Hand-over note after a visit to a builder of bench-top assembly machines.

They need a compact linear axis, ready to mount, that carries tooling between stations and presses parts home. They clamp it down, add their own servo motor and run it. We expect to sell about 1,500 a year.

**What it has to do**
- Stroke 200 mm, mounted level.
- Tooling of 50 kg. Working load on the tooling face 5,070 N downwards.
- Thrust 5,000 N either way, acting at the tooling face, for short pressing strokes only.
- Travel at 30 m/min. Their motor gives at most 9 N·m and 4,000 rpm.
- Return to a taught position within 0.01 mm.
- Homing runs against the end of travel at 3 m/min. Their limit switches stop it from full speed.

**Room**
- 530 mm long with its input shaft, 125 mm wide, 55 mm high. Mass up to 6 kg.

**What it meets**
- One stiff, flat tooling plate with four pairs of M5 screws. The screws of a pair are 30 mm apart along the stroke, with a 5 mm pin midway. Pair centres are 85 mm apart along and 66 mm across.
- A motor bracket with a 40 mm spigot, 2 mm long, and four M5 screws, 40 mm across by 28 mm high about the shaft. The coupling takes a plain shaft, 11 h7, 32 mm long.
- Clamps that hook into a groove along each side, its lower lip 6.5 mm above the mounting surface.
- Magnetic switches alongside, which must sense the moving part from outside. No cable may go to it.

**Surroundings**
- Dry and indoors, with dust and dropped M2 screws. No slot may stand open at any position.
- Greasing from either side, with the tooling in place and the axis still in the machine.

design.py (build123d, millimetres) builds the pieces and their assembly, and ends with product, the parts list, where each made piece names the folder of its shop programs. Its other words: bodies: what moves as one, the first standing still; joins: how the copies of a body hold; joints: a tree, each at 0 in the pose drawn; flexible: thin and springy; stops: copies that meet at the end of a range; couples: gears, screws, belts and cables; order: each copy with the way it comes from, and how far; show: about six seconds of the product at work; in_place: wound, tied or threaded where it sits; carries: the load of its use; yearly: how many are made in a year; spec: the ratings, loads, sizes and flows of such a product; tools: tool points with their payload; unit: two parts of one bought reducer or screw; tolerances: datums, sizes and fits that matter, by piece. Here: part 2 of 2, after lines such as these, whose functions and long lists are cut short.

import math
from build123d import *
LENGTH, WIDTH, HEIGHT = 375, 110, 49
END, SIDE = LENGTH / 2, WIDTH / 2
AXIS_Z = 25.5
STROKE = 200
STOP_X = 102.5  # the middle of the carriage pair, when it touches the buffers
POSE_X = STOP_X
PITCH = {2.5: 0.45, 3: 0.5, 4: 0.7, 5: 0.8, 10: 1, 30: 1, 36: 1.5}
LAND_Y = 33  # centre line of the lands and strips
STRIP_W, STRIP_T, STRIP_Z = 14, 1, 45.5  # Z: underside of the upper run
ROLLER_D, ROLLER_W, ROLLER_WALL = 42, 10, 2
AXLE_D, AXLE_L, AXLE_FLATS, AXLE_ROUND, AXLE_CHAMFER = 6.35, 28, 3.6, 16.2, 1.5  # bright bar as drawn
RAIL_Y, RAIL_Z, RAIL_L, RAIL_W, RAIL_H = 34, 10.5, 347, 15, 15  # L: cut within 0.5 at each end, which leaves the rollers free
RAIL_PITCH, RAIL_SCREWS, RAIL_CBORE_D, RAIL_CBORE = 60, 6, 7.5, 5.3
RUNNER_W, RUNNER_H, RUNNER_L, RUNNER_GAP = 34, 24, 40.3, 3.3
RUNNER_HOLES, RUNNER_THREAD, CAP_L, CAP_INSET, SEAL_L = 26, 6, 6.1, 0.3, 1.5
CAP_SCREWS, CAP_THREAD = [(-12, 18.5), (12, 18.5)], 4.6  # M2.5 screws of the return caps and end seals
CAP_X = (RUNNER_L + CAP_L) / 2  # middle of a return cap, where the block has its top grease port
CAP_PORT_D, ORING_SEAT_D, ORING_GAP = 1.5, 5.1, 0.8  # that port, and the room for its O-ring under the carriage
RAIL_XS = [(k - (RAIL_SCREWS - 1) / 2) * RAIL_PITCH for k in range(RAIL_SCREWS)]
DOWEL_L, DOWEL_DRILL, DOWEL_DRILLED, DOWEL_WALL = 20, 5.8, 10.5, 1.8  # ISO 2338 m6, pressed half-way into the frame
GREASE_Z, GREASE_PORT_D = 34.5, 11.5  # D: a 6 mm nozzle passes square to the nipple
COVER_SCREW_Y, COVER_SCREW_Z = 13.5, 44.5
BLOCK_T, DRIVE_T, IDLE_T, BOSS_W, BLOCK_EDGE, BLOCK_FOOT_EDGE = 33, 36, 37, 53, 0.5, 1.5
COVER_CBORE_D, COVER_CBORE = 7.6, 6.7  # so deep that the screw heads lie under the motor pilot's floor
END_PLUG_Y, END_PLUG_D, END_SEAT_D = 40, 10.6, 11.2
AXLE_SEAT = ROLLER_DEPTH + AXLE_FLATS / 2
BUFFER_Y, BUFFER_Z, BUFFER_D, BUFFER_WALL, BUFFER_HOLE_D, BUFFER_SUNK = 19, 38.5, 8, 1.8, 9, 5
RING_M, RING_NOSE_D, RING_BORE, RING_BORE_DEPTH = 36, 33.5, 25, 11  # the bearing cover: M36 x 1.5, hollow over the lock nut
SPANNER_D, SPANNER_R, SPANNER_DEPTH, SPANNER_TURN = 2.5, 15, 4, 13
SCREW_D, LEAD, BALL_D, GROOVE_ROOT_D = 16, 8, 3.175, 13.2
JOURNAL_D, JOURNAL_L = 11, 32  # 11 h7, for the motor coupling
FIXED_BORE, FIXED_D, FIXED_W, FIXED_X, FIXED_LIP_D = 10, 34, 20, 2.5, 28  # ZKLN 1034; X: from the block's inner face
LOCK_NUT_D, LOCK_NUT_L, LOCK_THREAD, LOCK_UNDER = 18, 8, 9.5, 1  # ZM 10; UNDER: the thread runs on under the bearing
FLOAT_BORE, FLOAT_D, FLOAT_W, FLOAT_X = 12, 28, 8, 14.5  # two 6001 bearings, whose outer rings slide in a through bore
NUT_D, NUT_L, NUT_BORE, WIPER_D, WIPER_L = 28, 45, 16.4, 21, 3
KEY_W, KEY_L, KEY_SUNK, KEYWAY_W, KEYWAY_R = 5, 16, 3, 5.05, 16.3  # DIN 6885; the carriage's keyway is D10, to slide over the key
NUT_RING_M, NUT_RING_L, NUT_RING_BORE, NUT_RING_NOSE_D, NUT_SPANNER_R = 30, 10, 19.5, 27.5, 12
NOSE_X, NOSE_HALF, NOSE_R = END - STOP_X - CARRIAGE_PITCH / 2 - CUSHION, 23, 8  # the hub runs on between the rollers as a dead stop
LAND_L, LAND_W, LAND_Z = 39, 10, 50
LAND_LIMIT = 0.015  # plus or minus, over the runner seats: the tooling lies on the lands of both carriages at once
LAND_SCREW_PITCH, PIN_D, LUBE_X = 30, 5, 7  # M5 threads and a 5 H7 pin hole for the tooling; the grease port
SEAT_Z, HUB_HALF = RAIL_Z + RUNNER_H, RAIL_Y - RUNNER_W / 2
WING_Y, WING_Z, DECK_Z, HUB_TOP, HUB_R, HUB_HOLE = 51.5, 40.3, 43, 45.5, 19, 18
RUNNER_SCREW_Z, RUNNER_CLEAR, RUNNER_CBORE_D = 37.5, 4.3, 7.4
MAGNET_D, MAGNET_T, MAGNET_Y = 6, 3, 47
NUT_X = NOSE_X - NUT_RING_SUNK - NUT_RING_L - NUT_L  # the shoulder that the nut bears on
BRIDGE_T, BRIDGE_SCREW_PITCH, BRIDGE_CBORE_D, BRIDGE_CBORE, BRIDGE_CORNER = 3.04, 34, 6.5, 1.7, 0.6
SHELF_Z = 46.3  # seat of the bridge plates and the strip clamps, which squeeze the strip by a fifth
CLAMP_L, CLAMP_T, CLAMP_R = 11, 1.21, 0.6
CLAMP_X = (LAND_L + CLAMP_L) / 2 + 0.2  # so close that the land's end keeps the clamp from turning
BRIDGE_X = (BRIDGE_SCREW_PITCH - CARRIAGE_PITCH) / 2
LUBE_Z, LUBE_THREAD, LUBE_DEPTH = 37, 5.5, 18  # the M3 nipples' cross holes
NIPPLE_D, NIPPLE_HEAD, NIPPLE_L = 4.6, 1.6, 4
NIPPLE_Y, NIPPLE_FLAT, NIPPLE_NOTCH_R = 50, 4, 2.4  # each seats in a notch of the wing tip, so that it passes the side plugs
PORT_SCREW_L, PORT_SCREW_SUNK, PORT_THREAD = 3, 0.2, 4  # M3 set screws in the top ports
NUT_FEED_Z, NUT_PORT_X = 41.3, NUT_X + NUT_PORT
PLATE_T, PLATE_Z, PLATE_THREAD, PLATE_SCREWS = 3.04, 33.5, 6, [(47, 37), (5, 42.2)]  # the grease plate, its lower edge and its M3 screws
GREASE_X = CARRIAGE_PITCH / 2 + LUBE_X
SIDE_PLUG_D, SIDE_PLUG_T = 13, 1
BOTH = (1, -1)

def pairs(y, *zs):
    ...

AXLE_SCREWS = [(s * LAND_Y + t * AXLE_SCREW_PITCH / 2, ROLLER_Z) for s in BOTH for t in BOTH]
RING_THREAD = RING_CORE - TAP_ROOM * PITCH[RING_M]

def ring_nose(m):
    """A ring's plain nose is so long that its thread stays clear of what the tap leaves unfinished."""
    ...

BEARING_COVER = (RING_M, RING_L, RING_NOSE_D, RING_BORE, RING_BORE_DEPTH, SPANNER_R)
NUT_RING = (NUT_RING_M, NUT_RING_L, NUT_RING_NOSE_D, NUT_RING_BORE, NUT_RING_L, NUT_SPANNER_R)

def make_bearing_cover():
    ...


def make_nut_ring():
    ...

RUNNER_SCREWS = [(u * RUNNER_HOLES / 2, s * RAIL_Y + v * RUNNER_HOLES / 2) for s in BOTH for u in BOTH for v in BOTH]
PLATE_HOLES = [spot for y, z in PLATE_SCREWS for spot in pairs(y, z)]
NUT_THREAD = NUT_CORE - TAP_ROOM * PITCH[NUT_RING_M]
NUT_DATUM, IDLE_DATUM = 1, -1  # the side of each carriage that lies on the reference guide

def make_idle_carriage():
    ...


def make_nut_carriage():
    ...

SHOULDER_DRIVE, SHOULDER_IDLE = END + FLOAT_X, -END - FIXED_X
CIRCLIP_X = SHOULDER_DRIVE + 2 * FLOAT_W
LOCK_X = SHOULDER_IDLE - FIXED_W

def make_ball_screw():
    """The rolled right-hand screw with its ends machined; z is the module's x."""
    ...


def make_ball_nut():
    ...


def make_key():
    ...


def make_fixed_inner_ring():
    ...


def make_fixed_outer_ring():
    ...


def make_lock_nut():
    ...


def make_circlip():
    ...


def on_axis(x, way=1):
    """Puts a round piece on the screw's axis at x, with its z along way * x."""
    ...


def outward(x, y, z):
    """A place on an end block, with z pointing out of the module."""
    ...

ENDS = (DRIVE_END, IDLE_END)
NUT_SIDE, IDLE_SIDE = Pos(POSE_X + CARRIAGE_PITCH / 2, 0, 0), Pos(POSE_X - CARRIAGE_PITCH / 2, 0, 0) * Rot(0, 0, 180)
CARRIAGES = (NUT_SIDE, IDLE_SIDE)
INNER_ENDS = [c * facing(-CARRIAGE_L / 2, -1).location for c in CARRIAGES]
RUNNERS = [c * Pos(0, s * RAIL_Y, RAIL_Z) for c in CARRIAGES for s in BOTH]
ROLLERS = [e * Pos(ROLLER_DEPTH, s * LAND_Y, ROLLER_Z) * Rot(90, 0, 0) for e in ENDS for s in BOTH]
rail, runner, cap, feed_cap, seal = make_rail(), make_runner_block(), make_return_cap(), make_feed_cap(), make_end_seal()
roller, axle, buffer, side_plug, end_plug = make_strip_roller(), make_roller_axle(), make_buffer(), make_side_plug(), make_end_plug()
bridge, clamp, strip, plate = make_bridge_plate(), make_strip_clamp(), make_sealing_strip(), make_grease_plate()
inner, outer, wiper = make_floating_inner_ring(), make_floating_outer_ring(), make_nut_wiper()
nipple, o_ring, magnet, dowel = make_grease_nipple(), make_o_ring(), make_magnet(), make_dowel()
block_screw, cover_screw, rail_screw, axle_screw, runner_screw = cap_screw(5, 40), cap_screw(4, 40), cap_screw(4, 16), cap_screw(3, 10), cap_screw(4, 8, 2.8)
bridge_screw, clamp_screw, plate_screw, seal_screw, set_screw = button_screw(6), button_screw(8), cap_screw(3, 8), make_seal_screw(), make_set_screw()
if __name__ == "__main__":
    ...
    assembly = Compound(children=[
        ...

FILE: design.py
        *[e * outward(thick - COVER_CBORE, y, z) * cover_screw for e, thick in zip(ENDS, (DRIVE_T, IDLE_T)) for y, z in pairs(COVER_SCREW_Y, COVER_SCREW_Z)],  # Cover screw
        *[Pos(0, s * RAIL_Y, RAIL_Z) * rail for s in BOTH],  # Rail
        *[Pos(x, s * RAIL_Y, RAIL_Z + RAIL_H - RAIL_CBORE) * rail_screw for s in BOTH for x in RAIL_XS],  # Rail screw
        on_axis(0) * make_ball_screw(),  # Ball screw-1
        on_axis(SHOULDER_IDLE, -1) * make_fixed_inner_ring(),  # Fixed bearing inner ring-1
        on_axis(SHOULDER_IDLE, -1) * make_fixed_outer_ring(),  # Fixed bearing outer ring-1
        on_axis(LOCK_X, -1) * make_lock_nut(),  # Lock nut-1
        on_axis(LOCK_X, -1) * Rot(0, 0, SPANNER_TURN) * make_bearing_cover(),  # Bearing cover-1
        *[on_axis(SHOULDER_DRIVE + k * FLOAT_W) * inner for k in (0, 1)],  # Floating bearing inner ring
        *[on_axis(SHOULDER_DRIVE + k * FLOAT_W) * outer for k in (0, 1)],  # Floating bearing outer ring
        on_axis(CIRCLIP_X) * Rot(0, 0, 180) * make_circlip(),  # Circlip-1
        NUT_SIDE * make_nut_carriage(),  # Nut carriage-1
        IDLE_SIDE * make_idle_carriage(),  # Idle carriage-1
        NUT_SIDE * on_axis(NUT_X) * make_ball_nut(),  # Ball nut-1
        *[NUT_SIDE * on_axis(x) * wiper for x in (NUT_X, NUT_X + NUT_L - WIPER_L)],  # Nut wiper
        NUT_SIDE * Pos(NUT_X + KEY_L, 0, AXIS_Z - NUT_D / 2 + KEY_SUNK - KEY_W) * make_key(),  # Nut key-1
        NUT_SIDE * on_axis(NUT_X + NUT_L) * Rot(0, 0, 45) * make_nut_ring(),  # Nut ring-1
        *[place * runner for place in RUNNERS],  # Runner block
        *[place * Pos(CAP_X, 0, 0) * cap for place in RUNNERS],  # Return cap
        *[place * Pos(-CAP_X, 0, 0) * feed_cap for place in RUNNERS],  # Feed cap
        *[place * Pos(s * ((RUNNER_L + SEAL_L) / 2 + CAP_L), 0, 0) * seal for place in RUNNERS for s in BOTH],  # End seal
        *[place * Rot(0, 0, turn) * outward(RUNNER_L / 2 + CAP_L + SEAL_L, y, z) * seal_screw for place in RUNNERS for turn in (0, 180) for y, z in CAP_SCREWS],  # Seal screw
        *[c * Pos(x, y, RUNNER_SCREW_Z) * runner_screw for c in CARRIAGES for x, y in RUNNER_SCREWS],  # Runner screw
        *[place * Pos(-CAP_X, 0, RUNNER_H - ORING_GAP / 2) * o_ring for place in RUNNERS],  # Grease seal
        *[c * Pos(LUBE_X, s * NIPPLE_Y, LUBE_Z) * Rot(-90 * s, 0, 0) * nipple for c in CARRIAGES for s in BOTH],  # Grease nipple
        *[c * Pos(LUBE_X, s * LAND_Y, LAND_Z - PORT_SCREW_SUNK) * set_screw for c in CARRIAGES for s in BOTH],  # Grease port screw
        NUT_SIDE * Pos(NUT_PORT_X, 0, HUB_TOP - PORT_SCREW_SUNK) * set_screw,  # Grease port screw-5
        *[place * plate for place in INNER_ENDS],  # Grease plate
        *[place * Pos(y, z, PLATE_T) * plate_screw for place in INNER_ENDS for y, z in PLATE_HOLES],  # Plate screw
        *[NUT_SIDE * Pos(0, s * MAGNET_Y, WING_Z - MAGNET_T) * magnet for s in BOTH],  # Switch magnet
        *[Pos(POSE_X, s * LAND_Y, SHELF_Z) * bridge for s in BOTH],  # Bridge plate
        *[c * Pos(BRIDGE_X, s * LAND_Y, SHELF_Z + BRIDGE_T - BRIDGE_CBORE) * bridge_screw for c in CARRIAGES for s in BOTH],  # Bridge screw
        *[Pos(0, s * LAND_Y, 0) * strip for s in BOTH],  # Sealing strip
        *[c * Pos(CLAMP_X, s * LAND_Y, SHELF_Z) * clamp for c in CARRIAGES for s in BOTH],  # Strip clamp
        *[c * Pos(CLAMP_X, s * LAND_Y, SHELF_Z + CLAMP_T) * clamp_screw for c in CARRIAGES for s in BOTH],  # Clamp screw
        *[place * roller for place in ROLLERS],  # Strip roller
        *[place * axle for place in ROLLERS],  # Roller axle
        *[e * Pos(AXLE_SEAT - AXLE_FLATS, y, z) * Rot(0, -90, 0) * axle_screw for e in ENDS for y, z in AXLE_SCREWS],  # Axle screw
        *[e * Pos(BUFFER_SUNK, y, z) * Rot(0, -90, 0) * buffer for e in ENDS for y, z in pairs(BUFFER_Y, BUFFER_Z)],  # Buffer
        *[e * outward(BLOCK_T, y, z) * end_plug for e in ENDS for y, z in pairs(END_PLUG_Y, AXIS_Z)],  # End plug
        *[Pos(x, s * SIDE, z) * Rot(-90 * s, 0, 0) * side_plug for s in BOTH for x, z in pairs(GREASE_X, GREASE_Z)],  # Side plug
    ])


def copies(name, last, first=1):
    return [f"{name}-{k}" for k in range(first, last + 1)]


def made(name, material, finish, **more):
    return {name: {"folder": name.lower().replace(" ", "_"), "material": material, "finish": finish, **more}}


def thread(male, m, start, stop):
    return {"male": male, "d": m, "pitch": PITCH[m], "from": list(start), "to": list(stop)}


def ring_thread(m, length, *_):
    return [thread(True, m, (0, 0, ring_nose(m)), (0, 0, length))]


def bore_thread(m, mouth, bottom):
    return [thread(False, m, (mouth, 0, AXIS_Z), (bottom, 0, AXIS_Z))]


def carriage_limits(datum, *more):
    """A carriage is measured from the seat and the side face of its reference block, and from the land's end that a bridge plate meets."""
    return {"general": "ISO 2768-mK",
            "datums": [[0, datum * RAIL_Y, SEAT_Z], [0, datum * HUB_HALF, AXIS_Z], [-LAND_L / 2, datum * LAND_Y, (SHELF_Z + LAND_Z) / 2]],
            "features": [*[{"at": [-LAND_SCREW_PITCH / 4, s * LAND_Y, LAND_Z], "place": LAND_LIMIT} for s in BOTH], *more]}


def runner_parts(k):
    return [f"Runner block-{k}", f"Return cap-{k}", f"Feed cap-{k}", *copies("End seal", 2 * k, 2 * k - 1), *copies("Seal screw", 4 * k, 4 * k - 3)]


def runner_steps(blocks):
    """Runner blocks go under the carriages."""
    return [*[{"put": [f"@runner {k}"], "from": [0, 0, -1], "travel": 35} for k in blocks],
            {"put": [screw for k in blocks for screw in copies("Runner screw", 4 * k, 4 * k - 3)], "from": [0, 0, 1], "travel": 25}]


def carriage_steps(body, n):
    """Carriage n with its grease fittings."""
    a, b, way = 2 * n - 1, 2 * n, (1, -1)[n - 1]
    return [{"put": [body]},
            {"put": [f"Grease nipple-{a}"], "from": [0, way, 0], "travel": 10},
            {"put": [f"Grease nipple-{b}"], "from": [0, -way, 0], "travel": 10},
            {"put": copies("Grease port screw", b, a), "from": [0, 0, 1], "travel": 10},
            {"put": [f"Grease plate-{n}"], "from": [-way, 0, 0], "travel": 10},
            {"put": copies("Plate screw", 4 * n, 4 * n - 3), "from": [-way, 0, 0], "travel": 15}]


def block_steps(body, n):
    """End block n with its rollers and buffers."""
    inward = [(-1, 1)[n - 1], 0, 0]
    steps = [{"group": f"roller {k}", "steps": [{"put": [f"Strip roller-{k}"]}, {"put": [f"Roller axle-{k}"], "from": [0, 1, 0], "travel": 30}]} for k in (2 * n - 1, 2 * n)]
    return [*steps, {"group": f"end {n}", "steps": [
        {"put": [body]},
        *[{"put": [f"@roller {k}"], "from": inward, "travel": 40} for k in (2 * n - 1, 2 * n)],
        {"put": copies("Axle screw", 4 * n, 4 * n - 3), "from": inward, "travel": 35},
        {"put": copies("Buffer", 2 * n, 2 * n - 1), "from": inward, "travel": 15}]}]


GUIDE = "profile rail guide size 15, accuracy class H, four ball rows, top grease port in the return cap, C 9900 N a block"
BALL_SCREW = "ball screw 16 x 8 T7 with cylindrical nut 28 x 45, zero clearance, for 3750 rpm, ends machined, Ca 9600 N"
THRUST_BEARING = "two-row angular contact thrust ball bearing ZKLN 1034 2RS, 10 x 34 x 20, Ca 13400 N"
ROLLER_AT = [list(place.position) for place in ROLLERS]
ROLLER_TURN = 360 / (math.pi * (ROLLER_D + STRIP_T))  # degrees for each mm of travel
NUT_SEAT = [{"at": [0, NUT_D / 2, AXIS_Z], "size": "H7", "position": 0.04},  # the bore lies parallel to the guides
            {"at": [NUT_X, (NUT_D + HUB_HOLE) / 4, AXIS_Z], "place": 0.1}]  # the nut ring takes up the shoulder's depth
REFERENCE_BLOCKS, FOLLOWER_BLOCKS = (1, 4), (2, 3)
CARRIAGE_PARTS = ["Nut carriage-1", "Idle carriage-1", "Ball nut-1", "Nut key-1", "Nut ring-1", *copies("Nut wiper", 2),
                  *[part for k in range(1, 5) for part in runner_parts(k)], *copies("Runner screw", 16), *copies("Switch magnet", 2),
                  *copies("Grease seal", 4), *copies("Grease nipple", 4), *copies("Grease port screw", 5), *copies("Grease plate", 2), *copies("Plate screw", 8),
                  *copies("Bridge plate", 2), *copies("Bridge screw", 4)]

# The motor, capped at 7.1 N m plus the drag, gives 5 kN: screw, nut, shoulder or nut ring, carriage; it returns through the fixed bearing and the idle end block to the frame.
# The tooling ties both carriages. Limit switches must stop it from full speed; the buffers take a knock at homing speed, and the noses the full thrust.
product = {
    "name": "Compact linear module 110, 200 mm stroke",
    "yearly": 1500,
    "pieces": {
        **made("Frame", "aluminium 6063-T6", "aluminium"),
        **made("Centre cover", "aluminium 6063-T6", "aluminium"),
        **made("Drive end block", "aluminium 6061-T6", "black anodised"),
        **made("Idle end block", "aluminium 6061-T6", "black anodised", threads=bore_thread(RING_M, IDLE_T, IDLE_T - RING_THREAD)),
        **made("Nut carriage", "aluminium 6061-T6", "aluminium", threads=bore_thread(NUT_RING_M, NOSE_X, NOSE_X - NUT_THREAD)),
        **made("Idle carriage", "aluminium 6061-T6", "aluminium"),
        **made("Nut ring", "free-cutting steel 11SMnPb30", "blackened steel", threads=ring_thread(*NUT_RING)),
        **made("Bearing cover", "free-cutting steel 11SMnPb30", "blackened steel", threads=ring_thread(*BEARING_COVER)),
        **made("Bridge plate", "stainless steel 304", "stainless steel"),
        **made("Grease plate", "stainless steel 304", "stainless steel"),
        **made("Strip clamp", "stainless steel 304", "stainless steel"),
        **made("Roller axle", "stainless steel 303", "stainless steel"),
        **made("Strip roller", "acetal (POM)", "white plastic"),
        **made("Buffer", "TPU", "black rubber"),
        **made("Side plug", "TPU", "black plastic"),
        **made("End plug", "TPU", "black plastic"),
        "Rail": {"bought": GUIDE, "material": "bearing steel 100Cr6", "finish": "steel", "grams": 450},
        "Runner block": {"bought": GUIDE, "material": "bearing steel 100Cr6", "finish": "steel", "grams": 138,
                         "threads": [thread(False, 4, (x, y, RUNNER_H), (x, y, RUNNER_H - RUNNER_THREAD)) for x, y in pairs(RUNNER_HOLES / 2, RUNNER_HOLES / 2, -RUNNER_HOLES / 2)]
                         + [thread(False, 2.5, (s * RUNNER_L / 2, y, z), (s * (RUNNER_L / 2 - CAP_THREAD), y, z)) for s in BOTH for y, z in CAP_SCREWS]},
        "Return cap": {"bought": GUIDE, "material": "acetal (POM)", "finish": "dark grey plastic", "grams": 5},
        "Feed cap": {"bought": GUIDE, "material": "acetal (POM)", "finish": "dark grey plastic", "grams": 5},
        "End seal": {"bought": GUIDE, "material": "rubber NBR", "finish": "black rubber", "grams": 1},
        "Seal screw": {"bought": GUIDE, "material": "bolt steel 23MnB4", "finish": "zinc steel", "grams": 0.5, "threads": [thread(True, 2.5, (0, 0, 0), (0, 0, -12))]},
        "Ball screw": {"bought": BALL_SCREW, "material": "steel C45", "finish": "chrome", "grams": 620, "threads": [thread(True, FIXED_BORE, (0, 0, LOCK_X + LOCK_UNDER), (0, 0, LOCK_X - LOCK_THREAD))]},
        "Ball nut": {"bought": BALL_SCREW, "material": "bearing steel 100Cr6", "finish": "steel", "grams": 130},
        "Nut wiper": {"bought": BALL_SCREW, "material": "PA6", "finish": "white plastic", "grams": 0.5},
        "Nut key": {"bought": "parallel key DIN 6885 A 5 x 5 x 16", "material": "steel C45", "finish": "steel", "grams": 3},
        "Fixed bearing inner ring": {"bought": THRUST_BEARING, "material": "bearing steel 100Cr6", "finish": "steel", "grams": 35},
        "Fixed bearing outer ring": {"bought": THRUST_BEARING, "material": "bearing steel 100Cr6", "finish": "steel", "grams": 65},
        "Lock nut": {"bought": "self-locking slotted precision nut ZM 10, M10 x 1, 18 x 8", "material": "steel C45", "finish": "blackened steel", "grams": 10,
                     "threads": [thread(False, FIXED_BORE, (0, 0, 0), (0, 0, LOCK_NUT_L))]},
        "Floating bearing inner ring": {"bought": "BEARING 6001"},
        "Floating bearing outer ring": {"bought": "BEARING 6001"},
        "Circlip": {"bought": "circlip DIN 471 12 x 1", "material": "spring steel", "finish": "blackened steel", "grams": 0.5, "flexible": True},
        "Sealing strip": {"bought": "polyurethane flat belt 14 x 1 with steel cords, cut to length and forked", "material": "TPU", "finish": "black rubber", "grams": 17},
        "Grease nipple": {"bought": "funnel grease nipple M3, slotted head", "material": "free-cutting steel 11SMnPb30", "finish": "zinc steel", "grams": 0.3,
                          "threads": [thread(True, 3, (0, 0, 0), (0, 0, -NIPPLE_L))]},
        "Grease seal": {"bought": "ORING 3x1"},
        "Grease port screw": {"bought": "ISO4026 M3x3", "finish": "stainless steel"},
        "Switch magnet": {"bought": "MAGNET 6x3"},
        "Block screw": {"bought": "ISO4762 M5x40", "finish": "zinc steel"},
        "Cover screw": {"bought": "ISO4762 M4x40", "finish": "zinc steel"},
        "Dowel": {"bought": "ISO2338 6x20"},
        "Rail screw": {"bought": "ISO4762 M4x16"},
        "Plate screw": {"bought": "ISO4762 M3x8"},
        "Axle screw": {"bought": "ISO4762 M3x10"},
        "Runner screw": {"bought": "low head socket screw DIN 7984 M4 x 8", "material": "bolt steel 23MnB4", "finish": "blackened steel", "grams": 1.5,
                         "threads": [thread(True, 4, (0, 0, 0), (0, 0, -8))]},
        "Bridge screw": {"bought": "ISO7380 M3x6", "finish": "zinc steel"},
        "Clamp screw": {"bought": "ISO7380 M3x8", "finish": "zinc steel"},
    },
    "bodies": {
        "frame": ["Frame-1"],
        "screw": ["Ball screw-1", "Fixed bearing inner ring-1", "Lock nut-1", *copies("Floating bearing inner ring", 2), "Circlip-1"],
        "carriages": [*CARRIAGE_PARTS, *copies("Strip clamp", 4), *copies("Clamp screw", 4)],
        **{f"roller {k}": [f"Strip roller-{k}"] for k in range(1, 5)},
    },

    "joins": [
        *[[f"Buffer-{k}", "Drive end block-1" if k < 3 else "Idle end block-1", "press"] for k in range(1, 5)],
        *[[f"End plug-{k}", "Drive end block-1" if k < 3 else "Idle end block-1", "press"] for k in range(1, 5)],
        *[[dowel, "Frame-1", "press"] for dowel in copies("Dowel", 4)],
        ["Grease plate-1", "Nut carriage-1", "glue"], ["Grease plate-2", "Idle carriage-1", "glue"],  # anaerobic flange sealant round the groove
        *[[plug, "Frame-1", "snap"] for plug in copies("Side plug", 4)],
        *[[magnet, "Nut carriage-1", "glue"] for magnet in copies("Switch magnet", 2)],
        *[[ring, "Ball screw-1", "press"] for ring in copies("Floating bearing inner ring", 2)],  # the journal is ground k5, and drawn at its nominal size
    ],
    "joints": [
        {"name": "travel", "type": "slide", "on": "frame", "moves": "carriages", "at": [POSE_X, 0, AXIS_Z], "axis": [1, 0, 0], "range": [-STOP_X - POSE_X, STOP_X - POSE_X]},
        {"name": "input", "type": "hinge", "on": "frame", "moves": "screw", "at": [SHOULDER_IDLE - FIXED_W / 2, 0, AXIS_Z], "axis": [1, 0, 0]},
        *[{"name": f"roller {k + 1}", "type": "hinge", "on": "frame", "moves": f"roller {k + 1}", "at": at, "axis": [0, 1, 0]} for k, at in enumerate(ROLLER_AT)],
    ],
    "stops": [  # the range ends at the buffers; the dead stops lie CUSHION further on
        {"joint": "travel", "at": STOP_X - POSE_X, "between": ["Nut carriage-1", "Buffer-1"]},
        {"joint": "travel", "at": -STOP_X - POSE_X, "between": ["Idle carriage-1", "Buffer-3"]},
    ],
    "couples": [
        {"follows": "input", "drive": "travel", "ratio": -360 / LEAD, "between": ["Ball screw-1", "Ball nut-1"], "unit": True},
        *[{"follows": f"roller {k}", "drive": "travel", "ratio": ROLLER_TURN, "between": [f"Strip roller-{k}", f"Sealing strip-{n}"], "friction": True} for k, n in enumerate((1, 2, 2, 1), 1)],
    ],
    "tools": [{"on": "Nut carriage-1", "at": [POSE_X, 0, LAND_Z], "payload_kg": 50}],
    "carries": [{"on": ["Nut carriage-1", "Idle carriage-1"], "newtons": 5070}],
    "tolerances": {"Nut carriage": carriage_limits(NUT_DATUM, *NUT_SEAT), "Idle carriage": carriage_limits(IDLE_DATUM),
                   "together": [["Frame", "Drive end block"], ["Frame", "Idle end block"]]},
    "order": [
        *[{"group": f"runner {k}", "steps": [{"put": runner_parts(k)}, {"put": [f"Grease seal-{k}"], "from": [0, 0, 1], "travel": 5}]} for k in range(1, 5)],
        {"group": "nut carriage", "steps": [*carriage_steps("Nut carriage-1", 1), {"put": ["Grease port screw-5", *copies("Switch magnet", 2)], "from": [0, 0, 1], "travel": 20}]},
        {"group": "idle carriage", "steps": carriage_steps("Idle carriage-1", 2)},
        {"group": "screw and nut", "steps": [{"put": ["Ball screw-1", "Ball nut-1", *copies("Nut wiper", 2)]}, {"put": ["Nut key-1"], "from": [0, 0, -1], "travel": 10}]},
        {"group": "drive train", "steps": [
            {"put": ["@screw and nut"]},
            {"put": ["@nut carriage"], "from": [-1, 0, 0], "travel": 410},
            {"put": ["Nut ring-1"], "from": [1, 0, 0], "travel": 100},
            *[{"put": [f"Floating bearing inner ring-{k}", f"Floating bearing outer ring-{k}"], "from": [1, 0, 0], "travel": 60} for k in (1, 2)],
            {"put": ["Circlip-1"], "from": [1, 0, 0], "travel": 45},
            {"put": ["@idle carriage"], "from": [-1, 0, 0], "travel": 330},  # paired with the nut carriage by the gauged height of their lands, within 0.02 on each side
            {"put": copies("Bridge plate", 2), "from": [0, 0, 1], "travel": 15},
            {"put": copies("Bridge screw", 4), "from": [0, 0, 1], "travel": 20},
            # The blocks stand on a setting gauge of two parallel rails, and are run from it straight onto the module's.
            *runner_steps(REFERENCE_BLOCKS),  # pushed against the carriages' datum faces
            *runner_steps(FOLLOWER_BLOCKS)]},  # tightened where they settle
        *block_steps("Drive end block-1", 1),
        *block_steps("Idle end block-1", 2),
        {"put": ["Frame-1"]},
        {"put": copies("Rail", 2), "from": [1, 0, 0], "travel": 380},
        {"put": copies("Rail screw", 6), "from": [0, 0, 1], "travel": 50},  # the reference rail is tightened against its shoulder
        {"put": copies("Rail screw", 12, 10), "from": [0, 0, 1], "travel": 50},  # the follower rail stays loose
        {"put": ["@drive train"], "from": [1, 0, 0], "travel": 420},
        {"put": copies("Rail screw", 9, 7), "from": [0, 0, 1], "travel": 50},  # its six screws are tightened through the open top, behind the carriages as these are run along
        {"put": ["@end 2"], "from": [-1, 0, 0], "travel": 50},
        {"put": copies("Block screw", 8, 5), "from": [-1, 0, 0], "travel": 50},  # left loose, so that the block can shift
        {"put": ["Fixed bearing inner ring-1", "Fixed bearing outer ring-1"], "from": [-1, 0, 0], "travel": 40},
        {"put": ["Lock nut-1"], "from": [-1, 0, 0], "travel": 20},
        {"put": ["Bearing cover-1"], "from": [-1, 0, 0], "travel": 20},
        {"put": ["Centre cover-1"], "from": [0, 0, 1], "travel": 20},
        {"put": copies("Cover screw", 4, 3), "from": [-1, 0, 0], "travel": 55},
        {"put": ["@end 1"], "from": [1, 0, 0], "travel": 90},
        {"put": copies("Block screw", 4), "from": [1, 0, 0], "travel": 50},  # left loose too
        {"put": copies("Cover screw", 2), "from": [1, 0, 0], "travel": 55},
        # The carriages are run to each end in turn. There the nut centres the loose block; its top is set parallel to the frame's, and its block and cover screws are tightened.
        # The block's two holes then guide the drill into the frame; both pieces are reamed in one pass, and the dowels keep the setting.
        {"put": copies("Dowel", 2), "from": [1, 0, 0], "travel": DRIVE_T + DOWEL_L},
        {"put": copies("Dowel", 4, 3), "from": [-1, 0, 0], "travel": IDLE_T + DOWEL_L},
        # Each strip is pushed in from its slot: the pockets' ramps turn it round the rollers, and the end ports let a hook help it on.
        # A rubber pad on its open upper run draws it taut, to about 15 N, while the second clamp is tightened.
        {"put": copies("Sealing strip", 2), "in_place": "threaded"},
        {"put": copies("Strip clamp", 4), "from": [0, 0, 1], "travel": 15},
        {"put": copies("Clamp screw", 4), "from": [0, 0, 1], "travel": 20},
        {"put": copies("End plug", 2), "from": [1, 0, 0], "travel": 10},
        {"put": copies("End plug", 4, 3), "from": [-1, 0, 0], "travel": 10},
        {"put": copies("Side plug", 2), "from": [0, 1, 0], "travel": 10},
        {"put": copies("Side plug", 4, 3), "from": [0, -1, 0], "travel": 10},
    ],
    "show": [{"move": {"travel": -POSE_X - STROKE / 2}, "seconds": 2}, {"move": {"travel": -POSE_X}, "seconds": 1.2},
             {"move": {"travel": -150}, "seconds": 0.8}, {"move": {"travel": 0}, "seconds": 2}],
    "spec": {
        "size": [LENGTH + IDLE_T + DRIVE_T + JOURNAL_L, WIDTH + 2 * SIDE_PLUG_T, LAND_Z],
        "grams": 5090,
        "work": [{"drive": "input", "by": "motor", "out": "travel", "travel": STROKE, "newtons": 5000, "rated": 9000}],
        "loads": [{"joint": "input", "newton_metres": 9}, {"joint": "travel", "newtons": 5000}],
        "mates": [["Nut carriage-1", "M5"], ["Idle carriage-1", "M5"], ["Drive end block-1", "M5"]],
    },
}
